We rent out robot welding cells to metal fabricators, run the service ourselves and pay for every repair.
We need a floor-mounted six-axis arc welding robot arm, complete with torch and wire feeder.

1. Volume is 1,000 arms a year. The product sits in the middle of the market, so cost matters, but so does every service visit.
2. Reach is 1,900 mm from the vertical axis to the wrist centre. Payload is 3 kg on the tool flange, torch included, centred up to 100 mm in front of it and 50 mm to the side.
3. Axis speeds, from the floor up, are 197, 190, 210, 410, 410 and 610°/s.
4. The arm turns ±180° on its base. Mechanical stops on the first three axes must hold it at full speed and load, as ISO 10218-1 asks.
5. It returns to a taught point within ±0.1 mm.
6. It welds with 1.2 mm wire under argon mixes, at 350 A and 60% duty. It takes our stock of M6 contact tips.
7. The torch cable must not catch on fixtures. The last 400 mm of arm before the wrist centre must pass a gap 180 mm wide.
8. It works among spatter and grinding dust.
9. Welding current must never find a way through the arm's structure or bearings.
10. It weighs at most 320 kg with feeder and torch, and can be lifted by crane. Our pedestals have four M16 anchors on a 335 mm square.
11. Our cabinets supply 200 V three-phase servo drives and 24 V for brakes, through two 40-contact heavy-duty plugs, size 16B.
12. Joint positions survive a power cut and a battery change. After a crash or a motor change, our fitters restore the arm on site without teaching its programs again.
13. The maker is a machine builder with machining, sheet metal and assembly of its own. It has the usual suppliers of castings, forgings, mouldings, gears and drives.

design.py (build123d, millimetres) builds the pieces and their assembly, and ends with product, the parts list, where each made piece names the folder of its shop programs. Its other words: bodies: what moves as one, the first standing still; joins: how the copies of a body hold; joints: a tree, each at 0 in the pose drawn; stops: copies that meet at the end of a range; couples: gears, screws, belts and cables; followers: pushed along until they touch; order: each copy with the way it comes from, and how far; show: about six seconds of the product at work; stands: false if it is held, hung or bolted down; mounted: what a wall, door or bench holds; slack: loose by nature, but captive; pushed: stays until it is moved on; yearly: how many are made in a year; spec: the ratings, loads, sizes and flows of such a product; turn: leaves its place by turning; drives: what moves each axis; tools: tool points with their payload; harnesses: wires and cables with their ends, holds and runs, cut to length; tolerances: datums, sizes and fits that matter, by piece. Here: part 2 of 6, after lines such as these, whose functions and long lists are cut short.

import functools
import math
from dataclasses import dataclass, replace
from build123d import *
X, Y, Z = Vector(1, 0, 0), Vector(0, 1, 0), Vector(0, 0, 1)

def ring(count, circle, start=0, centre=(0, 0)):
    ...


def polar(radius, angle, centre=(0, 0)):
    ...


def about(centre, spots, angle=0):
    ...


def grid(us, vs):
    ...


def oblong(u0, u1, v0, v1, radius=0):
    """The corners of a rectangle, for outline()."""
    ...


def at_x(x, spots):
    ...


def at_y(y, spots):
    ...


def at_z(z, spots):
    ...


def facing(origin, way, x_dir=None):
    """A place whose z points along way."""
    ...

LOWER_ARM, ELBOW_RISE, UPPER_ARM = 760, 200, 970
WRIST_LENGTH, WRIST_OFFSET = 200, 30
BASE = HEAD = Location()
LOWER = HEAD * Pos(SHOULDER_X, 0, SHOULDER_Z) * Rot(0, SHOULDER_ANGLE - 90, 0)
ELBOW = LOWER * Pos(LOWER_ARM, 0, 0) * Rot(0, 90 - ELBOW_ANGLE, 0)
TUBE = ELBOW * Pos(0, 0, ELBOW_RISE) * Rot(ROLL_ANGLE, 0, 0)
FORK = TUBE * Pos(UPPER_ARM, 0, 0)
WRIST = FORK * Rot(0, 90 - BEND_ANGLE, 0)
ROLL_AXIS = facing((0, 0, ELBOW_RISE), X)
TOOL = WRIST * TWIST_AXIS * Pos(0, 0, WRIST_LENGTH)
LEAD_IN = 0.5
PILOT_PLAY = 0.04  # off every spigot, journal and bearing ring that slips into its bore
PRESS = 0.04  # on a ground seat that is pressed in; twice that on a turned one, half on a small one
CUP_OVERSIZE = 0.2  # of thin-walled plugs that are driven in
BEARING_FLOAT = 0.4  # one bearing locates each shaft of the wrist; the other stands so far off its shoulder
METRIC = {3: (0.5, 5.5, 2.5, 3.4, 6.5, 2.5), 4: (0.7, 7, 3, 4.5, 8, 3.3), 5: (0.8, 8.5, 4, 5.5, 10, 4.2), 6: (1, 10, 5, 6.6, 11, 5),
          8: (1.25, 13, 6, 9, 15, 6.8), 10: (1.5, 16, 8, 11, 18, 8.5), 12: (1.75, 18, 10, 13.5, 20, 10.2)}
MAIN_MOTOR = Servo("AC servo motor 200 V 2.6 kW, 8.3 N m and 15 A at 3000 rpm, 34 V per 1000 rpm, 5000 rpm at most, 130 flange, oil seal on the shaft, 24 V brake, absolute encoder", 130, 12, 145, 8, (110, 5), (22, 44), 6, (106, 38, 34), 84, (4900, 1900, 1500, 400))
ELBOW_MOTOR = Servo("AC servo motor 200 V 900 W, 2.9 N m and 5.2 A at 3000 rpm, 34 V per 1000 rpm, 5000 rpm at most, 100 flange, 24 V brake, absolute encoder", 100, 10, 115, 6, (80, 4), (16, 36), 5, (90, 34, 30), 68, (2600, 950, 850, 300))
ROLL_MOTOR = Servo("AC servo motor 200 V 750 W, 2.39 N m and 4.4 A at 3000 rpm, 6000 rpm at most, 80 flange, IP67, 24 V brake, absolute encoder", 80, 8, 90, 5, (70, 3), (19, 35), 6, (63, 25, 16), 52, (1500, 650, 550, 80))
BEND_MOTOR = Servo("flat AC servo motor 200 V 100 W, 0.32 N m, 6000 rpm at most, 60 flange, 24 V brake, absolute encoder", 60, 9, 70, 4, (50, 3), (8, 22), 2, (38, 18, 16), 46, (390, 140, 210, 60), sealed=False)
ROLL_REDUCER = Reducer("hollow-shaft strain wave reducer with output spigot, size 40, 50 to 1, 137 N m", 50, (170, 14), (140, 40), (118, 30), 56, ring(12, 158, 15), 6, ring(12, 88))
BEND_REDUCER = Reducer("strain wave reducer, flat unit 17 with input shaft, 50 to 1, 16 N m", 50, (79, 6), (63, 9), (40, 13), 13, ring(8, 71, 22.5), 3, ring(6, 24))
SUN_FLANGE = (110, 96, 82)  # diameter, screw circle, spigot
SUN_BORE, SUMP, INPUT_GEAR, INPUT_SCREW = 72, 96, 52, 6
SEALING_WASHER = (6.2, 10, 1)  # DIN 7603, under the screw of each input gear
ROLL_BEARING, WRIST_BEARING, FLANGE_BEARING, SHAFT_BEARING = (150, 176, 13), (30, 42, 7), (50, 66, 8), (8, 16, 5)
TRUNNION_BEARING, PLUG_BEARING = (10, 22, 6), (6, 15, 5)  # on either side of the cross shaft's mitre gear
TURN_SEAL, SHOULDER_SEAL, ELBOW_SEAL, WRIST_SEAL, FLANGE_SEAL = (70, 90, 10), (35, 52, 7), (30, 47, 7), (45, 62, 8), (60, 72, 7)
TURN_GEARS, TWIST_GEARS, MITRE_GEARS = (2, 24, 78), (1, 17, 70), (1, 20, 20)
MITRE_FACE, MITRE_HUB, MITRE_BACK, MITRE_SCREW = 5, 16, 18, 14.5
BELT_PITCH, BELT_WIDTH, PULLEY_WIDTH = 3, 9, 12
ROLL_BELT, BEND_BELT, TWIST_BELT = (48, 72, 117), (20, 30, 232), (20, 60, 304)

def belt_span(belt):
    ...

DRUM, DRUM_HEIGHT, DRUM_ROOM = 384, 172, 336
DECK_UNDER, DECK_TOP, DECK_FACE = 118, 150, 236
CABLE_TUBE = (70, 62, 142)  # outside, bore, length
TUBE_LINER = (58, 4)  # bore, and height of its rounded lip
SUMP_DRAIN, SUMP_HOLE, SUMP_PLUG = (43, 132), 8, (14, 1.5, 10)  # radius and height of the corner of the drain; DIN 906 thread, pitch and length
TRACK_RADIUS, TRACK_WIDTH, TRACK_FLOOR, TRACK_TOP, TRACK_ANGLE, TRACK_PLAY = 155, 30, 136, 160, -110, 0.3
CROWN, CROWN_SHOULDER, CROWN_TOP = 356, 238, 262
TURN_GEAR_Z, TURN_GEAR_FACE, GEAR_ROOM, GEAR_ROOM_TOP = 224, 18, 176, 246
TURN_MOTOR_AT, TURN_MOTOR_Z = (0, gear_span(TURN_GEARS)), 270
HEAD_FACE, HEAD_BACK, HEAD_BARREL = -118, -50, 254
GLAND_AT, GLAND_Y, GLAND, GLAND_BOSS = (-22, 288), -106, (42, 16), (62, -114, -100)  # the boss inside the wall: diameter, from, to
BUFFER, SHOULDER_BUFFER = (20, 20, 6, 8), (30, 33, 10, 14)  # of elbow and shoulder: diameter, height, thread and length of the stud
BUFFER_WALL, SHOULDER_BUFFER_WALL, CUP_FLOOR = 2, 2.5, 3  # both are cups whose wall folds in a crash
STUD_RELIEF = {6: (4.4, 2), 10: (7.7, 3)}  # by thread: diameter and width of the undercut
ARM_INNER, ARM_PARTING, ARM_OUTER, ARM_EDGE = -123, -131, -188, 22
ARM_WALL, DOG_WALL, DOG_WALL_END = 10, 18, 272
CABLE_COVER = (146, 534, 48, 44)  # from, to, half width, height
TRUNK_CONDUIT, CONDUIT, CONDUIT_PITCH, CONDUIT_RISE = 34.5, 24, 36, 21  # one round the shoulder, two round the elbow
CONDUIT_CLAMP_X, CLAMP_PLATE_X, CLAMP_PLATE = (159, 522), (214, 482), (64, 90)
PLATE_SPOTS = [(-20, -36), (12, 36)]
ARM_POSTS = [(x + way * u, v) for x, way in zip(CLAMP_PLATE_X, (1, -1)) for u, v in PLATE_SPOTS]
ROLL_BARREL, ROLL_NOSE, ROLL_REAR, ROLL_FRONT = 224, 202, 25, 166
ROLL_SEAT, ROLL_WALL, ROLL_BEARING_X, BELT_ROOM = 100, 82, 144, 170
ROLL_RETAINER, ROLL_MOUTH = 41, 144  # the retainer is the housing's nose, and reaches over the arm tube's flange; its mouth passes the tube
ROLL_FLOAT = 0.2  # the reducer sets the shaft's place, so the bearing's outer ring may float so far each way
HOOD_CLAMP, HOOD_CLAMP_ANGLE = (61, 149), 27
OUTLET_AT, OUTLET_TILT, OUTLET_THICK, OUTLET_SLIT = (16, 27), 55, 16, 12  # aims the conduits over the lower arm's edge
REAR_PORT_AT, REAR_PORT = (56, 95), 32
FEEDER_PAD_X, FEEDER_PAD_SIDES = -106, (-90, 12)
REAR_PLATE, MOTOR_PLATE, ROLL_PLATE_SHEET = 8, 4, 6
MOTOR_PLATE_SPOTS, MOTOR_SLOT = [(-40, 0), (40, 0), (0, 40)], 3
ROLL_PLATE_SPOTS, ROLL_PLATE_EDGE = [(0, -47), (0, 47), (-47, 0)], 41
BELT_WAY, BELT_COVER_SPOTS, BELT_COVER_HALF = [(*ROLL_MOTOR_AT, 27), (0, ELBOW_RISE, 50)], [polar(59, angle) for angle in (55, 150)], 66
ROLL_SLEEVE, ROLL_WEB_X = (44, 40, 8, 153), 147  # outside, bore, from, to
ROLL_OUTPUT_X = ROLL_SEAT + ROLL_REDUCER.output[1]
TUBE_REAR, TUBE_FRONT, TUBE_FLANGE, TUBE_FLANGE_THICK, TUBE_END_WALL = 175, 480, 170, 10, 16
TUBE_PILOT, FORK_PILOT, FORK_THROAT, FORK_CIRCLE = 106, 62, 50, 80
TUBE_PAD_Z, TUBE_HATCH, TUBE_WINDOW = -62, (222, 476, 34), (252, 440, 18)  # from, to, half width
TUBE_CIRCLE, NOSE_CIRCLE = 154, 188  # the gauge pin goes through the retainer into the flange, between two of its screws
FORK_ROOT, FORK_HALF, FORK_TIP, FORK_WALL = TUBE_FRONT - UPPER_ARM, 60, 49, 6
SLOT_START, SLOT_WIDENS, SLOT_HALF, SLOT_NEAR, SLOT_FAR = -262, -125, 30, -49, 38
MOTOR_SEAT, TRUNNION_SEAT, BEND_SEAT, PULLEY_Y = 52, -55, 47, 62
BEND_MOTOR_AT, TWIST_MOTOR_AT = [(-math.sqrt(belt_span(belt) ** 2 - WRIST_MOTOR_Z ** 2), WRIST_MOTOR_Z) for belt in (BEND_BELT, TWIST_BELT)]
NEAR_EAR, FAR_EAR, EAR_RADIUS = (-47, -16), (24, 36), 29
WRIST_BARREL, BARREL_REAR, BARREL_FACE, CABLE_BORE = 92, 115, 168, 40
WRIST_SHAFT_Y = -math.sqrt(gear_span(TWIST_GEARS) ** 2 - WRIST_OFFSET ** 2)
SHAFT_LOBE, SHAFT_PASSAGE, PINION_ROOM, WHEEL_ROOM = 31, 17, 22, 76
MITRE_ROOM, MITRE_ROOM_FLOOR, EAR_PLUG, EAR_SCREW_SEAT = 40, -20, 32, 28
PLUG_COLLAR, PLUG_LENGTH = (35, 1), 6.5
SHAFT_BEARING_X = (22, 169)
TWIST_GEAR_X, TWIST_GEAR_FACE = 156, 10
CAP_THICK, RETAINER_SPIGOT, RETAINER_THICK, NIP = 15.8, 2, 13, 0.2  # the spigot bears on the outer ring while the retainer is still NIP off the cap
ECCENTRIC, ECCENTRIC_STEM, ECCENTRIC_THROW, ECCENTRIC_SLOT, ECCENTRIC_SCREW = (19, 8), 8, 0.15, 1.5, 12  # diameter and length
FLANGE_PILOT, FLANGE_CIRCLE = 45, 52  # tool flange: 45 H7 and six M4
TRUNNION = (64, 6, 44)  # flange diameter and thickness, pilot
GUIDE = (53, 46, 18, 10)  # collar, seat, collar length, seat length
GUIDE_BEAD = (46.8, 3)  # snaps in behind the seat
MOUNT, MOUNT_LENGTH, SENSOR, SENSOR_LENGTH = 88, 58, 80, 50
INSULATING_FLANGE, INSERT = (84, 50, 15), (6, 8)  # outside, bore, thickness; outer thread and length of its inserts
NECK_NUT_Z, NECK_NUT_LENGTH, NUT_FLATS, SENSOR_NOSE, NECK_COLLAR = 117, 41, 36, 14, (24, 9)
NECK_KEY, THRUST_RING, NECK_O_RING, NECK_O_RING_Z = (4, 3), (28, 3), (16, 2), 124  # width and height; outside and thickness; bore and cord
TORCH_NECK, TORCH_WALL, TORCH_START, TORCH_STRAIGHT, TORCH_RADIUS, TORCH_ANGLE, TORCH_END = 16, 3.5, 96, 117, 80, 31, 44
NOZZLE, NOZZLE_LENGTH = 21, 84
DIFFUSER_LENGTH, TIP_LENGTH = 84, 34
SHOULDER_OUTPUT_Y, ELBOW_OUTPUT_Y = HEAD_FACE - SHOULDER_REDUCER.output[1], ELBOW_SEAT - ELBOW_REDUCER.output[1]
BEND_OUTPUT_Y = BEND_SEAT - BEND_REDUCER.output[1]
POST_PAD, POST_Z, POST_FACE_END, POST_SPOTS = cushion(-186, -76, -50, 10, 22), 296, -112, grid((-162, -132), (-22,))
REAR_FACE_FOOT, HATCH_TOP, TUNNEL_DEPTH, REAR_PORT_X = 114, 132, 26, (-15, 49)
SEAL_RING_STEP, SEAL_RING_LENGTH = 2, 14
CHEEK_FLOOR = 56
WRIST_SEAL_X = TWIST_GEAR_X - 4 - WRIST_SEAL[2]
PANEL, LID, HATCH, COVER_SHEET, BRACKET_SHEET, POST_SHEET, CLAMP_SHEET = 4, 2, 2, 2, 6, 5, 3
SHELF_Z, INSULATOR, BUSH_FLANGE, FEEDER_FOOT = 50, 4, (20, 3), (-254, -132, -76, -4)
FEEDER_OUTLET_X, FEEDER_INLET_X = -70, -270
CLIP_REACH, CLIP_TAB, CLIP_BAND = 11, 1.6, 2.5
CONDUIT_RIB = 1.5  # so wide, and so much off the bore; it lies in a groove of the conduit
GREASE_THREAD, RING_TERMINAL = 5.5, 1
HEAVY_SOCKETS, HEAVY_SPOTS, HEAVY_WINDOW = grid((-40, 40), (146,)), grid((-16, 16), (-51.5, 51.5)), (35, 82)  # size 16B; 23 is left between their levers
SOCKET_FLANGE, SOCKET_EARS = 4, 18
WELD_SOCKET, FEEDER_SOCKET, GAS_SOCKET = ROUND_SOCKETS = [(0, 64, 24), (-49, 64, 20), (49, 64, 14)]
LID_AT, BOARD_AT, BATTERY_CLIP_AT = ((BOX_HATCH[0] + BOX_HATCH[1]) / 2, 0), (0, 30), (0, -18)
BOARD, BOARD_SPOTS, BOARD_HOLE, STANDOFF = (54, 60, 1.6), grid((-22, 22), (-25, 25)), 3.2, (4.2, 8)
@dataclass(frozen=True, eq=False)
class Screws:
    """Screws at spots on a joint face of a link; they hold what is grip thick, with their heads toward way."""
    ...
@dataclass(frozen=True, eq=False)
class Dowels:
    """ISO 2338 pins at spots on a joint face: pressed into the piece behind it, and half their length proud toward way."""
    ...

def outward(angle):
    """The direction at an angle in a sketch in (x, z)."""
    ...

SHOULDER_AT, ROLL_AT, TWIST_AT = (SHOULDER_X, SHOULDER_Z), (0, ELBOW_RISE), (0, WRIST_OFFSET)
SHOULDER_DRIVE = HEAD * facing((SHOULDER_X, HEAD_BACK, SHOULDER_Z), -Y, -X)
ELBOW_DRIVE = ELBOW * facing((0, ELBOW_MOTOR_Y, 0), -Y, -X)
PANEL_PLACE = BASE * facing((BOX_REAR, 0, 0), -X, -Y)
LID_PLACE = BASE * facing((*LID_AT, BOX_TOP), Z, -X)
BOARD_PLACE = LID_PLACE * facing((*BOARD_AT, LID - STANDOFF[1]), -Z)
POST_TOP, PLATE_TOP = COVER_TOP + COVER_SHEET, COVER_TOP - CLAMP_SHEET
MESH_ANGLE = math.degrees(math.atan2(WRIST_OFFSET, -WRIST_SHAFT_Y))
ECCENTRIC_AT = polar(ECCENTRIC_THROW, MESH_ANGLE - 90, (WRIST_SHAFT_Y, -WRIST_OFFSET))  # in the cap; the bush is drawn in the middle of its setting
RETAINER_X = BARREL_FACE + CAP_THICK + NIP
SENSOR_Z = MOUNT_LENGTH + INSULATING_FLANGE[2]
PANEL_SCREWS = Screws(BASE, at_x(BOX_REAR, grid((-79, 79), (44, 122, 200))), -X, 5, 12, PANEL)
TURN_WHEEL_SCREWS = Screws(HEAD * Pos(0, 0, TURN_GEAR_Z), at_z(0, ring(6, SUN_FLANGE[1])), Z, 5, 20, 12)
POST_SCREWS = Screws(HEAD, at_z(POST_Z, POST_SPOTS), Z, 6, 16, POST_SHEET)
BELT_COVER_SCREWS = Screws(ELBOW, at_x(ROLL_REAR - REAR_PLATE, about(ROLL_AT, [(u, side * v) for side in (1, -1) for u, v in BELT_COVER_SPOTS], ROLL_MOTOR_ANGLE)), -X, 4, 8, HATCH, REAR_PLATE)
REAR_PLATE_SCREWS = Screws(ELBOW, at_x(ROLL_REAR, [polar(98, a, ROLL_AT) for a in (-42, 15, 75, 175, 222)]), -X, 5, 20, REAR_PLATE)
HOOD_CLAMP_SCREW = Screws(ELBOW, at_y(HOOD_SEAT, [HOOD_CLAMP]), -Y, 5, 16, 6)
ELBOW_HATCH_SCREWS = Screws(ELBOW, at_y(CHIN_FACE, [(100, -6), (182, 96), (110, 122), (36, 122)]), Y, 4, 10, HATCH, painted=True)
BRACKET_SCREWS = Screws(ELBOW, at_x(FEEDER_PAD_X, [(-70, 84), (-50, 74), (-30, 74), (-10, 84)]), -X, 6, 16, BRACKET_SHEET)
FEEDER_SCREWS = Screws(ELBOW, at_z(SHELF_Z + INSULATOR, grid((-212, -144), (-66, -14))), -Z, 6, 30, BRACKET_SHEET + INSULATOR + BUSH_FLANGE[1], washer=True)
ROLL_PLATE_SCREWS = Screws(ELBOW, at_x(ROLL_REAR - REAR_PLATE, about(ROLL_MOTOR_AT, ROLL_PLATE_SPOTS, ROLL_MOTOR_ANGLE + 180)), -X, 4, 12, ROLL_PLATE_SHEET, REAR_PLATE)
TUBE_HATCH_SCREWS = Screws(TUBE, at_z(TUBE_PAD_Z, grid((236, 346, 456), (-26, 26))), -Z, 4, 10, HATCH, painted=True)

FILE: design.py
GUARD_SPOTS = grid((-19, 19), (39,))
NEAR_GUARD_SCREWS, FAR_GUARD_SCREWS = [Screws(FORK, at_y(side * CHEEK_FLOOR, about(motor, GUARD_SPOTS)), Y * side, 4, 8, HATCH) for side, motor in ((-1, BEND_MOTOR_AT), (1, TWIST_MOTOR_AT))]
BEND_CASE_SCREWS = Screws(FORK, at_y(BEND_SEAT, BEND_REDUCER.spots), Y, 3, 12, BEND_REDUCER.flange[1], BEND_SEAT - SLOT_FAR + 1)
TRUNNION_SCREWS = Screws(FORK, at_y(TRUNNION_SEAT, ring(6, 54)), -Y, 3, 8, 2.5, SLOT_NEAR - TRUNNION_SEAT + 1)
JACKING_THREADS = Screws(FORK, at_y(TRUNNION_SEAT - TRUNNION[1], ring(2, 54, 90)), -Y, 4, 16, 0, TRUNNION[1])  # for drawing the trunnion
BEND_OUTPUT_SCREWS = Screws(WRIST, at_y(BEND_OUTPUT_Y, BEND_REDUCER.out_spots), -Y, 4, 12, BEND_OUTPUT_Y - EAR_SCREW_SEAT)
RETAINER_SPOTS, RETAINER_COUNTERBORE = ring(6, 83, 14), (6, 6)
RETAINER_SCREWS = Screws(WRIST, at_x(BARREL_FACE, about(TWIST_AT, RETAINER_SPOTS)), X, 3, 30, CAP_THICK + NIP + RETAINER_THICK - RETAINER_COUNTERBORE[1])
MOUNT_SCREWS = Screws(TOOL, at_z(0, ring(6, FLANGE_CIRCLE)), Z, 4, 16, 10)
# No screw or pin crosses the insulating flange: one set holds it to the mount, and another the sensor to its blind inserts
INSULATOR_SCREWS = Screws(TOOL, at_z(MOUNT_LENGTH, ring(4, 70)), Z, 4, 16, 7, washer=True)
SENSOR_SCREWS = Screws(TOOL, at_z(SENSOR_Z, ring(4, 70, 45)), Z, 4, 35, 27)
INSERTS = Screws(TOOL, SENSOR_SCREWS.spots, Z, *INSERT, 0)
# Dowels
SHOULDER_DOWEL = Dowels(LOWER, at_y(SHOULDER_OUTPUT_Y, [(-65, 0)]), -Y, 8, 16)
ELBOW_DOWEL = Dowels(LOWER, at_y(ELBOW_OUTPUT_Y, [(LOWER_ARM + 44, 0)]), -Y, 8, 16)
FORK_DOWEL, TUBE_END_DOWEL = [Dowels(link, at_x(x, [polar(FORK_CIRCLE / 2, 90)]), -X, 8, 16) for link, x in ((FORK, FORK_ROOT), (TUBE, TUBE_FRONT))]
NOSE_DOWEL = Dowels(ELBOW, at_x(ROLL_FRONT, [polar(NOSE_CIRCLE / 2, 90, ROLL_AT)]), X)
CAP_DOWEL_ANGLE = 104
CAP_DOWEL_SPOTS = ring(2, 84, CAP_DOWEL_ANGLE)
CAP_DOWELS = Dowels(WRIST, at_x(BARREL_FACE, about(TWIST_AT, CAP_DOWEL_SPOTS)), X)
CAP_DOWEL = replace(CAP_DOWELS, spots=CAP_DOWELS.spots[:1])  # the other is a diamond pin
FLANGE_DOWEL, MOUNT_DOWEL, SENSOR_DOWEL = [Dowels(TOOL, at_z(z, [polar(*spot)]), Z) for z, spot in ((0, (FLANGE_CIRCLE / 2, 90)), (MOUNT_LENGTH, (36, 22.5)), (SENSOR_Z, (33, 202.5)))]
SOCKET_SPOTS = [spot for at in HEAVY_SOCKETS for spot in about(at, HEAVY_SPOTS)] + [spot for u, v, _ in ROUND_SOCKETS for spot in ring(2, 2 * SOCKET_EARS, 0, (u, v))]
SOCKET_SCREWS = Screws(PANEL_PLACE, at_z(PANEL, SOCKET_SPOTS), Z, 4, 8, SOCKET_FLANGE, PANEL)
BOARD_SCREWS = Screws(BOARD_PLACE, at_z(0, BOARD_SPOTS), Z, 3, 8, BOARD[2])
BATTERY_SCREW = Screws(LID_PLACE, at_z(-CLIP_TAB, [BATTERY_CLIP_AT]), Z, 5, 10, LID + CLIP_TAB)
TIE_BAR_SCREWS = Screws(BASE, at_z(DECK_UNDER, grid((-86,), (-35, 35))), -Z, 5, 12, CLAMP_SHEET)
COMB_SCREWS = Screws(BASE, at_z(DECK_UNDER, grid((42,), (-18, 18))), -Z, 5, 12, INSULATOR)
SHOULDER_GEAR_SCREW, ELBOW_GEAR_SCREW = [Screws(drive, [Z * motor.shaft[1]], Z, INPUT_SCREW, 60, INPUT_GEAR + SEALING_WASHER[2])
                                         for drive, motor in ((SHOULDER_DRIVE, MAIN_MOTOR), (ELBOW_DRIVE, ELBOW_MOTOR))]
# The links that carry no motor have an earth screw each
BASE_EARTH = Screws(BASE, at_z(DECK_UNDER, [(-70, 60)]), -Z, 5, 10, RING_TERMINAL)
ARM_EARTH = Screws(LOWER, at_y(ARM_OUTER, [(240, 0)]), -Y, 5, 10, RING_TERMINAL, ARM_WALL + 1)
# Each grease room has a nipple, and a drain on its opposite side; that of the turn axis lies under the reducer
TURN_NIPPLE = Screws(HEAD, at_z(CROWN_TOP, [(78, 18)]), Z, 6, GREASE_THREAD, 0, 17)
SHOULDER_NIPPLE = Screws(HEAD, at_y(HEAD_BACK, [polar(76, 180, SHOULDER_AT)]), Y, 6, GREASE_THREAD, 0, 25)
SHOULDER_DRAIN = Screws(HEAD, at_y(-82, [polar(126.5, 22.5, SHOULDER_AT)]), outward(22.5), 6, GREASE_THREAD, 0)
ELBOW_NIPPLE, ELBOW_DRAIN = [Screws(ELBOW, at_y(-69, [polar(97.5, angle)]), outward(angle), 6, GREASE_THREAD, 0) for angle in (-55, 170)]
TWIST_PORT_WAY = Vector(0, *polar(1, -16))  # between two screws of the retainer; the twist gears are greased through it
TWIST_PORT = Screws(WRIST, [Vector(TWIST_GEAR_X + 4, *TWIST_AT) + TWIST_PORT_WAY * WRIST_BARREL / 2], TWIST_PORT_WAY, 6, GREASE_THREAD, 0, 11)
GREASE_WAY, SUMP_MOUTH = 48, Vector(0, DRUM / 2 - 1, SUMP_DRAIN[1])

# P-clips: each lies on a face, with its loop toward its x
POST_CLIP_AT, FEEDER_CLIP_AT = (-208, -96, 330), (-96, 182)
POST_CLIP = HEAD * facing(POST_CLIP_AT, -X, -Z)  # level, so that the welding loop passes 20 over the box lid
ARM_CLIPS = [LOWER * facing(spot, -Y, Z) for spot in at_y(PLATE_TOP, ARM_POSTS[1::2])]
FEEDER_CLIP = ELBOW * facing((ROLL_REAR - REAR_PLATE, *FEEDER_CLIP_AT), -X, -Z)
TRUNK_CLAMP, TWIN_CLAMP = [LOWER * facing((x, ARM_OUTER, 0), -Y) for x in CONDUIT_CLAMP_X]
CONDUIT_OUTLET, OUTLET_BORES = ELBOW * facing(HOOD_CLAMP_SCREW.spots[0], -Y) * Rot(0, 0, HOOD_CLAMP_ANGLE), Pos(*at_y(0, [OUTLET_AT])) * Rot(0, OUTLET_TILT, 0)
HEAD_GLAND = HEAD * facing(*at_y(GLAND_Y, [GLAND_AT]), -Y)
REAR_GLAND = ELBOW * facing((ROLL_REAR - 2, *REAR_PORT_AT), X)
BATTERY_CLIP = LID_PLACE * facing((*BATTERY_CLIP_AT, 0), -Z, -Y)
POST_CLIP_SCREW, FEEDER_CLIP_SCREW = [Screws(clip, [Vector()], Z, 5, 8, CLIP_TAB, wall) for clip, wall in ((POST_CLIP, POST_SHEET), (FEEDER_CLIP, REAR_PLATE))]


# ---------------------------------------------------------------- turned profiles: diameter, place along the axis, radius or (negative) chamfer
def bush(outside, inside, start, end):
    return [(inside, start, -LEAD_IN), (outside, start, -LEAD_IN), (outside, end, -LEAD_IN), (inside, end, -LEAD_IN)]


def crush_cup(diameter, height, stud, length, wall):
    neck, relief = STUD_RELIEF[stud]
    return [(0, -length), (stud, -length, -stud / 10), (stud, -relief), (neck, -relief), (neck, 0), (diameter, 0, -LEAD_IN), (diameter, height, -LEAD_IN),
            (diameter - 2 * wall, height), (diameter - 2 * wall, CUP_FLOOR), (0, CUP_FLOOR)]


def seal_ring(motor, seal):
    """From its face toward the motor: the seat of the lip seal, then the way for the input gear."""
    outside, way, floor = motor.spigot[0] + SEAL_RING_STEP + 2 * PRESS, seal[0] + 6, seal[2] + 3
    return [*bush(outside, seal[1], 0, SEAL_RING_LENGTH)[:3], (way, SEAL_RING_LENGTH), (way, floor), (seal[1], floor)]


def tip_circle(module, teeth):
    return module * (teeth + 2)


CABLE_TUBE_PROFILE = bush(CABLE_TUBE[0] + 2 * PRESS, CABLE_TUBE[1], 0, CABLE_TUBE[2])
TUBE_LINER_PROFILE = [(TUBE_LINER[0], 0.5 - CABLE_TUBE[2], -LEAD_IN), (CABLE_TUBE[1] + 2 * PRESS, 0.5 - CABLE_TUBE[2], -LEAD_IN), (CABLE_TUBE[1] + 2 * PRESS, 0), (CABLE_TUBE[0], 0),
                      (CABLE_TUBE[0], TUBE_LINER[1], 1), (*TUBE_LINER, 3.5)]
SHOULDER_SEAL_RING, ELBOW_SEAL_RING = seal_ring(MAIN_MOTOR, SHOULDER_SEAL), seal_ring(ELBOW_MOTOR, ELBOW_SEAL)
TURN_PINION_HUB, TURN_PINION_SCREW = 40, 17
TURN_PINION_TEETH = (TURN_MOTOR_Z - TURN_GEAR_Z - TURN_GEAR_FACE - 1, TURN_MOTOR_Z - TURN_GEAR_Z + 1)
BUFFER_PROFILE, SHOULDER_BUFFER_PROFILE = crush_cup(*BUFFER, BUFFER_WALL), crush_cup(*SHOULDER_BUFFER, SHOULDER_BUFFER_WALL)
TURN_PINION_PROFILE = [(MAIN_MOTOR.shaft[0], 8, -LEAD_IN), (TURN_PINION_HUB, 8, -LEAD_IN), (TURN_PINION_HUB, TURN_PINION_TEETH[0], 1),
                       *bush(tip_circle(*TURN_GEARS[:2]), MAIN_MOTOR.shaft[0], *TURN_PINION_TEETH)[1:]]
TURN_WHEEL_PROFILE = [*bush(tip_circle(*TURN_GEARS[::2]), SUN_FLANGE[2], 0, TURN_GEAR_FACE)[:3], (130, TURN_GEAR_FACE, -LEAD_IN), (130, TURN_WHEEL_SCREWS.grip, 1), (SUN_FLANGE[2], TURN_WHEEL_SCREWS.grip)]
ROLL_SHAFT_PROFILE = [(ROLL_SLEEVE[0], ROLL_OUTPUT_X, -LEAD_IN), (ROLL_REDUCER.output[0], ROLL_OUTPUT_X), (ROLL_REDUCER.output[0], ROLL_OUTPUT_X - 3, -LEAD_IN), (132, ROLL_OUTPUT_X - 3, -LEAD_IN),
                      (132, ROLL_BEARING_X - 1), (ROLL_BEARING[0] - PILOT_PLAY, ROLL_BEARING_X - 1, -1), (ROLL_BEARING[0] - PILOT_PLAY, ROLL_BEARING_X + ROLL_BEARING[2]), (157, ROLL_BEARING_X + ROLL_BEARING[2]),
                      (157, ROLL_BEARING_X + ROLL_BEARING[2] + 1), (TUBE_FLANGE, ROLL_BEARING_X + ROLL_BEARING[2] + 1, -LEAD_IN), (TUBE_FLANGE, TUBE_REAR, -LEAD_IN), (TUBE_PILOT - 2 * PILOT_PLAY, TUBE_REAR),
                      (TUBE_PILOT - 2 * PILOT_PLAY, TUBE_REAR + 4, -LEAD_IN), (100, TUBE_REAR + 4), (100, ROLL_WEB_X), (ROLL_SLEEVE[0], ROLL_WEB_X, -LEAD_IN)]
RETAINER_REACH = ROLL_BEARING_X + ROLL_BEARING[2] + ROLL_FLOAT - ROLL_FRONT
ROLL_RETAINER_PROFILE = [(TUBE_FLANGE + 2, RETAINER_REACH), (ROLL_BEARING[1] - 0.1, RETAINER_REACH, -LEAD_IN), (ROLL_BEARING[1] - 0.1, 0), (ROLL_NOSE, 0), (ROLL_NOSE - 4, 11, 14),
                         (ROLL_MOUTH + 4, ROLL_RETAINER), (ROLL_MOUTH, ROLL_RETAINER, -LEAD_IN), (ROLL_MOUTH, 27), (164, 27), (TUBE_FLANGE + 2, 20)]
GLAND_PROFILE = [(TRUNK_CONDUIT - CONDUIT_RIB, 0), (GLAND[0] + CUP_OVERSIZE, 0, -LEAD_IN), (GLAND[0] + CUP_OVERSIZE, GLAND[1], -LEAD_IN), (TRUNK_CONDUIT, GLAND[1], 2),
                 (TRUNK_CONDUIT, CONDUIT_RIB), (TRUNK_CONDUIT - CONDUIT_RIB, CONDUIT_RIB / 2)]
ROLL_SLEEVE_PROFILE = bush(ROLL_SLEEVE[0] + 2 * PRESS, ROLL_SLEEVE[1], 0, ROLL_SLEEVE[3] - ROLL_SLEEVE[2])
TRUNNION_BACK, TRUNNION_NOSE = TRUNNION_SEAT - TRUNNION[1], NEAR_EAR[0] + WRIST_BEARING[2]
TRUNNION_LIP, TRUNNION_ROOM = TRUNNION_BACK + 1, TRUNNION_BACK + 1 + TRUNNION_BEARING[2]

TRUNNION_PROFILE = [(19, TRUNNION_BACK), (TRUNNION[0], TRUNNION_BACK, -LEAD_IN), (TRUNNION[0], TRUNNION_SEAT, -LEAD_IN), (TRUNNION[2] - PILOT_PLAY, TRUNNION_SEAT), (TRUNNION[2] - PILOT_PLAY, SLOT_NEAR, -LEAD_IN),
                    (33, SLOT_NEAR), (33, NEAR_EAR[0]), (WRIST_BEARING[0] - PILOT_PLAY, NEAR_EAR[0]), (WRIST_BEARING[0] - PILOT_PLAY, TRUNNION_NOSE, -LEAD_IN), (25, TRUNNION_NOSE), (25, TRUNNION_ROOM),
                    (TRUNNION_BEARING[1], TRUNNION_ROOM, -LEAD_IN), (TRUNNION_BEARING[1], TRUNNION_LIP), (19, TRUNNION_LIP)]
SHAFT, SHAFT_START, SHAFT_KEY, MITRE_KEY, MITRE_SHIM = SHAFT_BEARING[0], 6.5, (2, 10), 12.5, (14, 0.5)  # the key's width and length, and its middle in a mitre gear; DIN 988
PULLEY_SEAT, PULLEY_KEY = TRUNNION_BEARING[0], (3, 10)  # of the steel twist pulley: 69 MPa on its keyway at the axis's peak torque
JOURNAL, PINION_SEAT = SHAFT - PILOT_PLAY / 2, 8.5
CROSS_PULLEY, CROSS_COLLAR, CROSS_TOE = PULLEY_Y + WRIST_SHAFT_Y, WRIST_SHAFT_Y - TRUNNION_ROOM, WRIST_SHAFT_Y - MITRE_ROOM_FLOOR
MITRE_KEYSEAT, PULLEY_KEYSEAT = (SHAFT, SHAFT_KEY, MITRE_KEY), (PULLEY_SEAT, PULLEY_KEY, CROSS_PULLEY + PULLEY_WIDTH / 2)  # shaft, key, its middle
TOE_JOURNAL, CROSS_JOURNAL = PLUG_BEARING[0] - PILOT_PLAY / 2, TRUNNION_BEARING[0] - PILOT_PLAY / 2
CROSS_SHAFT_PROFILE = [(0, CROSS_TOE - PLUG_BEARING[2]), (TOE_JOURNAL, CROSS_TOE - PLUG_BEARING[2], -LEAD_IN), (TOE_JOURNAL, CROSS_TOE + BEARING_FLOAT), (JOURNAL, CROSS_TOE + BEARING_FLOAT, -0.3),
                       (JOURNAL, MITRE_BACK + MITRE_SHIM[1]), (13, MITRE_BACK + MITRE_SHIM[1]), (13, CROSS_COLLAR), (CROSS_JOURNAL, CROSS_COLLAR),
                       (CROSS_JOURNAL, CROSS_PULLEY + PULLEY_WIDTH, -LEAD_IN), (0, CROSS_PULLEY + PULLEY_WIDTH)]
BEARING_PLUG_PROFILE = [(PLUG_BEARING[1], 0, -0.3), (PLUG_COLLAR[0] - 0.4, 0), (PLUG_COLLAR[0] - 0.4, PLUG_COLLAR[1]), (EAR_PLUG + 2 * PRESS, PLUG_COLLAR[1]), (EAR_PLUG + 2 * PRESS, PLUG_LENGTH, 2),
                        (0, PLUG_LENGTH), (0, PLUG_BEARING[2] + 0.5), (13, PLUG_BEARING[2] + 0.5), (13, PLUG_BEARING[2]), (PLUG_BEARING[1], PLUG_BEARING[2])]
MITRE_SPACER_PROFILE = oblong(SHAFT + 0.1, 10, MITRE_BACK, SHAFT_BEARING_X[0])
WRIST_SHAFT_PROFILE = [(0, SHAFT_START), (JOURNAL, SHAFT_START, -LEAD_IN), (JOURNAL, SHAFT_BEARING_X[0] + SHAFT_BEARING[2]), (10, SHAFT_BEARING_X[0] + SHAFT_BEARING[2]), (10, TWIST_GEAR_X),
                       (PINION_SEAT + PRESS / 2, TWIST_GEAR_X), (PINION_SEAT + PRESS / 2, SHAFT_BEARING_X[1] - 1), (JOURNAL, SHAFT_BEARING_X[1]),
                       (JOURNAL, SHAFT_BEARING_X[1] + 4.5, -LEAD_IN), (0, SHAFT_BEARING_X[1] + 4.5)]
TWIST_PINION_PROFILE = [(PINION_SEAT, 0, -LEAD_IN), (tip_circle(*TWIST_GEARS[:2]), 0, -0.3), (tip_circle(*TWIST_GEARS[:2]), TWIST_GEAR_FACE + 1, -0.3), (11, TWIST_GEAR_FACE + 1, 0.5),
                        (11, SHAFT_BEARING_X[1] - TWIST_GEAR_X), (PINION_SEAT, SHAFT_BEARING_X[1] - TWIST_GEAR_X)]
FLANGE_SHOULDER = RETAINER_X - RETAINER_SPIGOT
FLANGE_BEARING_X = FLANGE_SHOULDER - FLANGE_BEARING[2]
WHEEL_SEAT, FLANGE_JOURNAL = 49, FLANGE_BEARING[0] + 0.015  # m5
TWIST_WHEEL_PROFILE = [(WHEEL_SEAT, 0, -LEAD_IN), (tip_circle(*TWIST_GEARS[::2]), 0, -0.3), (tip_circle(*TWIST_GEARS[::2]), TWIST_GEAR_FACE, -0.3), (55, TWIST_GEAR_FACE, 1),
                       (55, FLANGE_BEARING_X - TWIST_GEAR_X), (WHEEL_SEAT, FLANGE_BEARING_X - TWIST_GEAR_X, -LEAD_IN)]
TOOL_FLANGE_PROFILE = [(d, x - WRIST_LENGTH, *edge) for d, x, *edge in [
    (CABLE_BORE, WRIST_SEAL_X - 2, -1), (WRIST_SEAL[0], WRIST_SEAL_X - 2, -1), (WRIST_SEAL[0], TWIST_GEAR_X), (WHEEL_SEAT + PRESS, TWIST_GEAR_X, -LEAD_IN), (WHEEL_SEAT + PRESS, FLANGE_BEARING_X),
    (FLANGE_JOURNAL, FLANGE_BEARING_X + 1), (FLANGE_JOURNAL, FLANGE_SHOULDER),
    (55, FLANGE_SHOULDER), (55, FLANGE_SHOULDER + 1), (FLANGE_SEAL[0], FLANGE_SHOULDER + 1, -LEAD_IN), (FLANGE_SEAL[0], WRIST_LENGTH, -1), (FLANGE_PILOT, WRIST_LENGTH, -0.3),
    (FLANGE_PILOT, WRIST_LENGTH - 4), (CABLE_BORE, WRIST_LENGTH - 4)]]
CAP_OUTLINE = [(0, 0, WRIST_BARREL / 2), (WRIST_SHAFT_Y, -WRIST_OFFSET, SHAFT_LOBE / 2)]
CAP_BORES, CAP_BUSH_BORES = [(FLANGE_BEARING[1], FLANGE_BEARING_X - BARREL_FACE), (61, 0)], [ECCENTRIC, (ECCENTRIC_STEM, CAP_THICK)]
ECCENTRIC_END, ECCENTRIC_FLOOR = CAP_THICK - 0.3, SHAFT_BEARING_X[1] + SHAFT_BEARING[2] - BARREL_FACE
ECCENTRIC_PROFILE = [(0, 0), (ECCENTRIC[0] - PILOT_PLAY, 0, -0.3), (ECCENTRIC[0] - PILOT_PLAY, ECCENTRIC[1], -LEAD_IN), (ECCENTRIC_STEM - PILOT_PLAY, ECCENTRIC[1]),
                     (ECCENTRIC_STEM - PILOT_PLAY, ECCENTRIC_END, -LEAD_IN), (0, ECCENTRIC_END)]
ECCENTRIC_BORES = [(SHAFT_BEARING[1], ECCENTRIC_FLOOR), (13.5, ECCENTRIC_FLOOR + 0.5)]
ECCENTRIC_LOCK = Pos(*ECCENTRIC_AT) * Rot(0, 0, MESH_ANGLE + 180)  # its set screw comes in along x
RETAINER_PROFILE = [(61.5, -RETAINER_SPIGOT), (FLANGE_BEARING[1] - PILOT_PLAY, -RETAINER_SPIGOT, -0.3), (FLANGE_BEARING[1] - PILOT_PLAY, 0), (WRIST_BARREL, 0, -LEAD_IN), (WRIST_BARREL, RETAINER_THICK, -1),
                    (FLANGE_SEAL[1], RETAINER_THICK, -LEAD_IN), (FLANGE_SEAL[1], RETAINER_THICK - FLANGE_SEAL[2]), (61.5, RETAINER_THICK - FLANGE_SEAL[2])]
GUIDE_WAIST = (49, -13, -4)  # behind the lip: diameter, from, to
CABLE_GUIDE_PROFILE = [(CABLE_BORE, -GUIDE[2], 3.5), (GUIDE[0], -GUIDE[2], 2), (GUIDE[0], GUIDE_WAIST[1]), GUIDE_WAIST[:2], GUIDE_WAIST[::2], (GUIDE[0], GUIDE_WAIST[2]),
                       (GUIDE[0], 0), (GUIDE[1] - PILOT_PLAY, 0), (GUIDE[1] - PILOT_PLAY, GUIDE[3] + 0.1), (GUIDE_BEAD[0], GUIDE[3] + 0.1),
                       (GUIDE_BEAD[0], GUIDE[3] + 1), (GUIDE[1] - 0.5, GUIDE[3] + GUIDE_BEAD[1]), (CABLE_BORE, GUIDE[3] + GUIDE_BEAD[1], -1)]
MOUNT_ROOM, MOUNT_BAND = 61, 14
SENSOR_STEM, SWIVEL, POWER_PIN = (22, -6), (28, -26, 10), (12, 1, 14, 34)  # diameter, end; diameter, from, to; thread, pitch, its length, length outside
SWIVEL_SOCKET, SWIVEL_FLATS = (15.5, 7, 16), (24, 10)  # of the contact: radius, diameter and length; across flats, and their length
POWER_PINS_AT = [ELBOW * ROLL_AXIS * Pos(0, 0, FEEDER_OUTLET_X - POWER_PIN[3]), TOOL * facing(Z * SWIVEL[1], -Z)]
TORCH_MOUNT_PROFILE = [(CABLE_BORE, -3), (FLANGE_PILOT - PILOT_PLAY, -3, -LEAD_IN), (FLANGE_PILOT - PILOT_PLAY, 0), (MOUNT + 2, 0, -1), (MOUNT + 2, MOUNT_BAND), (MOUNT, MOUNT_BAND + 1), (MOUNT, 42), (MOUNT - 2, 43), (MOUNT - 2, MOUNT_LENGTH, -1),
                       (MOUNT_ROOM, MOUNT_LENGTH, -LEAD_IN), (MOUNT_ROOM, MOUNT_SCREWS.grip), (CABLE_BORE, MOUNT_SCREWS.grip)]
INSULATING_FLANGE_PROFILE = [(INSULATING_FLANGE[1], MOUNT_LENGTH - 3), (MOUNT_ROOM - PILOT_PLAY, MOUNT_LENGTH - 3, -LEAD_IN), (MOUNT_ROOM - PILOT_PLAY, MOUNT_LENGTH), (INSULATING_FLANGE[0], MOUNT_LENGTH, -LEAD_IN),
                             (INSULATING_FLANGE[0], SENSOR_Z, -LEAD_IN), (INSULATING_FLANGE[1], SENSOR_Z, -LEAD_IN)]
NUT_THREAD, NUT_BORE, NUT_FLOOR = (30, 1.5, 18), 20, SENSOR_NOSE + NECK_COLLAR[1] + THRUST_RING[1]  # diameter, pitch, depth
NECK_NUT_PROFILE = [(NUT_THREAD[0], 0), (39, 0, -1), (39, 14), (33, 34), (24, NECK_NUT_LENGTH), (NUT_BORE, NECK_NUT_LENGTH), (NUT_BORE, NUT_FLOOR),
                    (NUT_THREAD[0] - NUT_THREAD[1], NUT_FLOOR), (NUT_THREAD[0] - NUT_THREAD[1], NUT_THREAD[2]), (NUT_THREAD[0], NUT_THREAD[2])]
NECK_COLLAR_PROFILE = bush(NECK_COLLAR[0], TORCH_NECK + 0.1, 0, NECK_COLLAR[1])
# The nozzle screws on a brass seat, which two insulators hold off the live diffuser; they slip in without straining its thin wall, and collars trap them
GAS_WAY, GAS_HOLE, GAS_HOLE_Z, TIP_THREAD, TIP_SHANK, NOZZLE_Z = 6, 2, 57, 10, 8, 27
LINER, LINER_SEAT, LINER_SCREW_Z, DIFFUSER_NOSE = (4, 2), 4.2, 66, 11
NECK_THREAD, NOZZLE_THREAD, FINE_PITCH, RUN_OUT = (10, 10), (18, 18), 1, 3  # diameter and length of each
DIFFUSER, DIFFUSER_COLLAR, DIFFUSER_RELIEF, SEAT_BORE, INSULATOR_COLLAR, INSULATOR_LENGTH = 12, (14, 5), (8.6, 2), 15, (16.5, 2), 22
SEAT_END = NOZZLE_Z + NOZZLE_THREAD[1]
COLLAR_Z = SEAT_END + INSULATOR_COLLAR[1]
DIFFUSER_PROFILE = [(GAS_WAY, -NECK_THREAD[1]), (NECK_THREAD[0], -NECK_THREAD[1], -0.7), (NECK_THREAD[0], -DIFFUSER_RELIEF[1]), (DIFFUSER_RELIEF[0], -DIFFUSER_RELIEF[1]), (DIFFUSER_RELIEF[0], 0),
                    (DIFFUSER - PILOT_PLAY, 0, -0.2), (DIFFUSER - PILOT_PLAY, COLLAR_Z), (DIFFUSER_COLLAR[0], COLLAR_Z), (DIFFUSER_COLLAR[0], COLLAR_Z + DIFFUSER_COLLAR[1]), (DIFFUSER_NOSE, COLLAR_Z + DIFFUSER_COLLAR[1]),
                    (DIFFUSER_NOSE, DIFFUSER_LENGTH, -LEAD_IN), (6, DIFFUSER_LENGTH), (6, DIFFUSER_LENGTH - TIP_THREAD), (5, DIFFUSER_LENGTH - TIP_THREAD), (5, DIFFUSER_LENGTH - TIP_THREAD - 2),
                    (LINER_SEAT, DIFFUSER_LENGTH - TIP_THREAD - 2), (LINER_SEAT, GAS_HOLE_Z + 2), (GAS_WAY, GAS_HOLE_Z + 2)]
INSULATOR_PROFILE = [(DIFFUSER, 0), (INSULATOR_COLLAR[0], 0), INSULATOR_COLLAR, (SEAT_BORE - PILOT_PLAY, INSULATOR_COLLAR[1]), (SEAT_BORE - PILOT_PLAY, INSULATOR_LENGTH, -LEAD_IN), (DIFFUSER, INSULATOR_LENGTH)]
NOZZLE_SEAT_PROFILE = [(SEAT_BORE, INSULATOR_COLLAR[1]), (NOZZLE, INSULATOR_COLLAR[1], -LEAD_IN), (NOZZLE, NOZZLE_Z), (NOZZLE_THREAD[0], NOZZLE_Z), (NOZZLE_THREAD[0], SEAT_END, -0.7), (SEAT_BORE, SEAT_END)]
NOZZLE_TAPPED = NOZZLE_THREAD[1] + RUN_OUT
NOZZLE_PROFILE = [(NOZZLE_THREAD[0] + 0.5, 0), (NOZZLE, 0), (NOZZLE, NOZZLE_LENGTH - 20), (17, NOZZLE_LENGTH), (14, NOZZLE_LENGTH), (14, NOZZLE_LENGTH - 22), (NOZZLE_THREAD[0] - FINE_PITCH, NOZZLE_LENGTH - 22),
                  (NOZZLE_THREAD[0] - FINE_PITCH, NOZZLE_TAPPED), (NOZZLE_THREAD[0], NOZZLE_TAPPED), (NOZZLE_THREAD[0], RUN_OUT), (NOZZLE_THREAD[0] + 0.5, RUN_OUT)]


# ---------------------------------------------------------------- sheet metal outlines
@dataclass(frozen=True)
class Panel:
    corners: list
    holes: tuple = ()  # (diameter, spots)
    taps: tuple = ()  # (thread, spots)
    windows: tuple = ()
    openings: tuple = ()  # circles, for wrap()


@dataclass(frozen=True)
class Sheet:
    thickness: float
    web: Panel
    flanges: tuple = ()  # (start, end, panel) along an edge of the web, anticlockwise; the panel rises from the end of the bend


def seen(screws, axes):
    """A screw pattern as holes in a sheet that lies along two of the link's axes."""
    return screws.clearance, [tuple(spot.dot(axis) for axis in axes) for spot in screws.spots]


CONNECTOR_PANEL = Sheet(PANEL, Panel(oblong(-87, 87, 34, 210, 6), [seen(PANEL_SCREWS, (-Y, Z)), *[(d - 1, [(u, v)]) for u, v, d in ROUND_SOCKETS]], [(4, SOCKET_SPOTS)],
                                     [oblong(u - HEAVY_WINDOW[0] / 2, u + HEAVY_WINDOW[0] / 2, v - HEAVY_WINDOW[1] / 2, v + HEAVY_WINDOW[1] / 2, 2) for u, v in HEAVY_SOCKETS]))
BOX_LID = Sheet(LID, Panel(oblong(-46, 46, -88, 88, 8), [(4.5, grid((-34, 34), (-80, 80))), (5.5, [BATTERY_CLIP_AT]), (STANDOFF[0], about(BOARD_AT, BOARD_SPOTS))]))
TIE_SPOTS, TIE_BAR_X, TIE_BAR_HALF, TIE_SHELF, TIE_FINGER, TIE_ROOT = (-13, 13), -108, 44, 70, (14, 24), 10
TIE_WEB = (TIE_SHELF + 2 * CLAMP_SHEET, DECK_UNDER - 2 * CLAMP_SHEET)
TIE_COMB = [(TIE_BAR_HALF - y + way * TIE_FINGER[0] / 2, v, 1.5) for y in sorted(TIE_SPOTS) for way, v in ((1, TIE_ROOT), (1, TIE_FINGER[1]), (-1, TIE_FINGER[1]), (-1, TIE_ROOT))]
TIE_BAR = Sheet(CLAMP_SHEET, Panel(oblong(-TIE_BAR_HALF, TIE_BAR_HALF, *TIE_WEB)),
                [((TIE_BAR_HALF, TIE_WEB[1]), (-TIE_BAR_HALF, TIE_WEB[1]),
                  Panel([(0, 0), (2 * TIE_BAR_HALF, 0), (2 * TIE_BAR_HALF, 24, 4), (0, 24, 4)], [(5.5, [(TIE_BAR_HALF - s.Y, s.X - TIE_BAR_X - 2 * CLAMP_SHEET) for s in TIE_BAR_SCREWS.spots])])),
                 ((-TIE_BAR_HALF, TIE_WEB[0]), (TIE_BAR_HALF, TIE_WEB[0]), Panel([(0, TIE_ROOT), (0, 0), (2 * TIE_BAR_HALF, 0), (2 * TIE_BAR_HALF, TIE_ROOT), *TIE_COMB]))])
COMB_TIPS, COMB_SLOTS = -4, [(14, y, 11) for y in TIE_SPOTS]  # end, middle and half width for the welding supply and the arm harness
COMB_TEETH = [corner for end, y, half in sorted(COMB_SLOTS, key=lambda slot: -slot[1])
              for corner in ((COMB_TIPS, y + half, 1), (end, y + half, half), (end, y - half, half), (COMB_TIPS, y - half, 1))]
CABLE_COMB = Sheet(INSULATOR, Panel([(COMB_TIPS, -42, 3), (36, -42, 8), (52, -22, 8), (52, 22, 8), (36, 42, 8), (COMB_TIPS, 42, 3), *COMB_TEETH], [seen(COMB_SCREWS, (X, Y))]))
POST_X, POST_Y, POST_HEIGHT, POST_TIES = (-192, -138), 3, 188, (164, 80)
POST_HEEL = POST_CLIP_AT[0] + 2 * POST_SHEET
POST_TAB = (POST_CLIP_AT[1] - 16, POST_CLIP_AT[1] + 16)
CABLE_POST = Sheet(POST_SHEET, Panel([(POST_HEEL, POST_TAB[0]), (-180, POST_TAB[0], 6), (-156, -38, 10), (-118, -38, 6), (-118, -8, 6), (POST_X[1], -8, 3), (POST_X[1], POST_Y), (POST_X[0], POST_Y),
                                      (POST_X[0], POST_TAB[1], 3), (POST_HEEL, POST_TAB[1])], [seen(POST_SCREWS, (X, Y))]),
                   [((POST_X[1], POST_Y), (POST_X[0], POST_Y), Panel([(0, 0), (54, 0), (54, POST_HEIGHT, 6), (0, POST_HEIGHT, 6)], [(6, grid((19, 35), POST_TIES))])),
                    ((POST_HEEL, POST_TAB[1]), (POST_HEEL, POST_TAB[0]), Panel([(0, 0), (32, 0), (32, 40, 6), (0, 40, 6)], taps=[(5, [(16, POST_CLIP_AT[2] - POST_Z - 2 * POST_SHEET)])]))])
COVER_FLAT, COVER_LENGTH = CABLE_COVER[2] - 2 * COVER_SHEET, CABLE_COVER[1] - CABLE_COVER[0]
COVER_LEG = Panel([(0, 0), (COVER_LENGTH, 0), (COVER_LENGTH, 39), (COVER_LENGTH - 20, 46), (60, 46), (30, 39), (0, 39)])
ARM_COVER = Sheet(COVER_SHEET, Panel(oblong(*CABLE_COVER[:2], -COVER_FLAT, COVER_FLAT), [(5.5, [(u, -v) for u, v in ARM_POSTS])]),
                  [((CABLE_COVER[0], -COVER_FLAT), (CABLE_COVER[1], -COVER_FLAT), COVER_LEG),
                   ((CABLE_COVER[1], COVER_FLAT), (CABLE_COVER[0], COVER_FLAT), Panel([(COVER_LENGTH - u, v) for u, v in COVER_LEG.corners]))])
ARM_CLAMP_PLATE = Sheet(CLAMP_SHEET, Panel(oblong(-CLAMP_PLATE[0] / 2, CLAMP_PLATE[0] / 2, -CLAMP_PLATE[1] / 2, CLAMP_PLATE[1] / 2, 3), [(5.5, PLATE_SPOTS)]))
ELBOW_REAR_PLATE = Sheet(REAR_PLATE, Panel([(-110, REAR_FACE_FOOT + 1, 12), (72, REAR_FACE_FOOT + 1, 20), (110, 160, 90), (110, 246, 100), (46, 310, 100), (-110, 312, 14)],
                                           [seen(REAR_PLATE_SCREWS, (Y, Z))], [(4, seen(ROLL_PLATE_SCREWS, (Y, Z))[1] + seen(BELT_COVER_SCREWS, (Y, Z))[1]), (5, [FEEDER_CLIP_AT])], openings=[BELT_WAY]))
BELT_COVER_END = belt_span(ROLL_BELT) - ROLL_PLATE_EDGE - MOTOR_SLOT / 2
BELT_COVER = Sheet(HATCH, Panel([(-BELT_COVER_HALF, 0.2, 1), (BELT_COVER_END, 0.2, 1), (BELT_COVER_END, BELT_COVER_HALF, 24), (-BELT_COVER_HALF, BELT_COVER_HALF, 60)],
                                [(BELT_COVER_SCREWS.clearance, BELT_COVER_SPOTS), (ROLL_SLEEVE[0] + 2, [(0, 0)])]))
ELBOW_HATCH = Sheet(HATCH, Panel([(98, -22, 8), (192, 92, 10), (186, 130, 8), (28, 130, 6), (28, 76, 6), (78, 40, 40)], [seen(ELBOW_HATCH_SCREWS, (X, Z))]))
BRACKET_FLOOR = (-266, FEEDER_PAD_X - 2 * BRACKET_SHEET, -88, 8)  # between its bends
BRACKET_LENGTH, BRACKET_WIDTH, BRACKET_RISE = BRACKET_FLOOR[1] - BRACKET_FLOOR[0] - 2, BRACKET_FLOOR[3] - BRACKET_FLOOR[2] - 4, 40
GUSSET = [(0, 0), (BRACKET_LENGTH, 0), (BRACKET_LENGTH, BRACKET_RISE, 4), (BRACKET_LENGTH - 30, BRACKET_RISE, 20), (0, 3)]
FEEDER_BRACKET = Sheet(BRACKET_SHEET, Panel(oblong(*BRACKET_FLOOR), [(9, seen(FEEDER_SCREWS, (X, Y))[1])]),
                       [((BRACKET_FLOOR[0], BRACKET_FLOOR[2]), (BRACKET_FLOOR[1] - 2, BRACKET_FLOOR[2]), Panel(GUSSET)),
                        ((BRACKET_FLOOR[1] - 2, BRACKET_FLOOR[3]), (BRACKET_FLOOR[0], BRACKET_FLOOR[3]), Panel([(BRACKET_LENGTH - u, *rest) for u, *rest in GUSSET[::-1]])),
                        ((BRACKET_FLOOR[1], BRACKET_FLOOR[2] + 2), (BRACKET_FLOOR[1], BRACKET_FLOOR[3] - 2),
                         Panel([(0, 0), (BRACKET_WIDTH, 0), (BRACKET_WIDTH, BRACKET_RISE, 4), (0, BRACKET_RISE, 4)],
                               [(BRACKET_SCREWS.clearance, [(s.Y - BRACKET_FLOOR[2] - 2, s.Z - SHELF_Z - BRACKET_SHEET) for s in BRACKET_SCREWS.spots])]))])
FEEDER_INSULATOR = Sheet(INSULATOR, Panel(oblong(FEEDER_FOOT[0] - 4, FEEDER_FOOT[1] + 4, FEEDER_FOOT[2] - 6, FEEDER_FOOT[3] + 6, 5), [seen(FEEDER_SCREWS, (X, Y))]))


def slotted_plate(motor, thickness, corners, spots):
    """Carries a motor, and slides along x to tension its belt. It is tapped for a motor whose flange has plain holes."""
    holes, taps = ([], [(motor.screw, motor.spots)]) if motor.large else ([(METRIC[motor.screw][3], motor.spots)], [])
    return Sheet(thickness, Panel(corners, [(motor.spigot[0] + 0.2, [(0, 0)]), *holes], taps,
                                  windows=[oblong(u - 2.25 - MOTOR_SLOT / 2, u + 2.25 + MOTOR_SLOT / 2, v - 2.25, v + 2.25, 2.25) for u, v in spots]))


SLOTTED_PLATE = slotted_plate(BEND_MOTOR, MOTOR_PLATE, [(-31, -30, 4), (31, -30, 4), (48, -6, 4), (48, 8, 4), (10, 47, 4), (-10, 47, 4), (-48, 8, 4), (-48, -6, 4)], MOTOR_PLATE_SPOTS)
ROLL_PLATE_HALF = [(ROLL_PLATE_EDGE, 40, 4), (10, 54, 4), (-10, 54, 4), (-39, 39, 8), (-55, 8, 4)]
ROLL_PLATE = slotted_plate(ROLL_MOTOR, ROLL_PLATE_SHEET, ROLL_PLATE_HALF + [(u, -v, r) for u, v, r in ROLL_PLATE_HALF[::-1]], ROLL_PLATE_SPOTS)
BELT_GUARD = Sheet(HATCH, Panel(oblong(-35, 35, -33, 46, 10), [(NEAR_GUARD_SCREWS.clearance, GUARD_SPOTS)]))
TUBE_COVER = Sheet(HATCH, Panel(oblong(TUBE_HATCH[0] + 3, TUBE_HATCH[1] - 3, -TUBE_HATCH[2], TUBE_HATCH[2], 6), [seen(TUBE_HATCH_SCREWS, (X, Y))]))


# ---------------------------------------------------------------- sketches and features
def closed(bends):
    """The face inside arcs (start, middle, end), chamfers (start, end) and corners, joined by lines."""
    edges = []
    for bend, following in zip(bends, bends[1:] + bends[:1]):
        if len(bend) > 1:
            edges.append((Edge.make_three_point_arc if len(bend) == 3 else Edge.make_line)(*bend))
        if (following[0] - bend[-1]).length > 1e-6:
            edges.append(Edge.make_line(bend[-1], following[0]))
    return Face(Wire(edges))


def outline(corners):
    """A polygon through (u, v, size): a positive size rounds that corner, a negative one chamfers it."""
    points, bends = [Vector(*c[:2]) for c in corners], []
    for k, corner in enumerate(corners):
        here, size = points[k], corner[2] if len(corner) > 2 else 0
        back, on = (points[k - 1] - here).normalized(), (points[(k + 1) % len(points)] - here).normalized()
        if size > 0:
            half = math.radians(back.get_angle(on)) / 2
            reach = size / math.tan(half)
            bends.append((here + back * reach, here + (back + on).normalized() * (size / math.sin(half) - size), here + on * reach))
        else:
            bends.append((here - back * size, here - on * size) if size else (here,))
    return closed(bends)


def wrap(circles, inset=0):
    """The outline that runs anticlockwise round circles (u, v, radius); a negative radius is a hollow."""
    discs, normals, bends = [(Vector(u, v), r - inset) for u, v, r in circles], [], []
    for (a, ra), (b, rb) in zip(discs, discs[1:] + discs[:1]):
        normals.append(math.atan2((b - a).Y, (b - a).X) - math.acos(round((ra - rb) / (b - a).length, 12)))
    for k, (centre, r) in enumerate(discs):
        swing = (normals[k] - normals[k - 1]) % math.tau - (math.tau if r < 0 else 0)
        bends.append(tuple(centre + Vector(math.cos(t), math.sin(t)) * r for t in (normals[k - 1] + swing * f for f in (0, 0.5, 1))))
    return closed(bends)


def shrunk(circles, inset):
    return [(u, v, r - inset) for u, v, r in circles]


def disc(diameter, centre=(0, 0)):
    return Pos(*centre) * Face(Wire.make_circle(diameter / 2))


def sector(inner, outer, half, middle=0, corner=0):
    """Part of a ring, half degrees to each side of middle."""
    face = closed([tuple(Vector(*polar(radius, middle + way * k * half)) for k in (-1, 0, 1)) for radius, way in ((outer, 1), (inner, -1))])
    return face.fillet_2d(corner, face.vertices()) if corner else face


def along_track(width, half, corner=0, middle=TRACK_ANGLE):
    return sector(TRACK_RADIUS - width / 2, TRACK_RADIUS + width / 2, half, middle, corner)
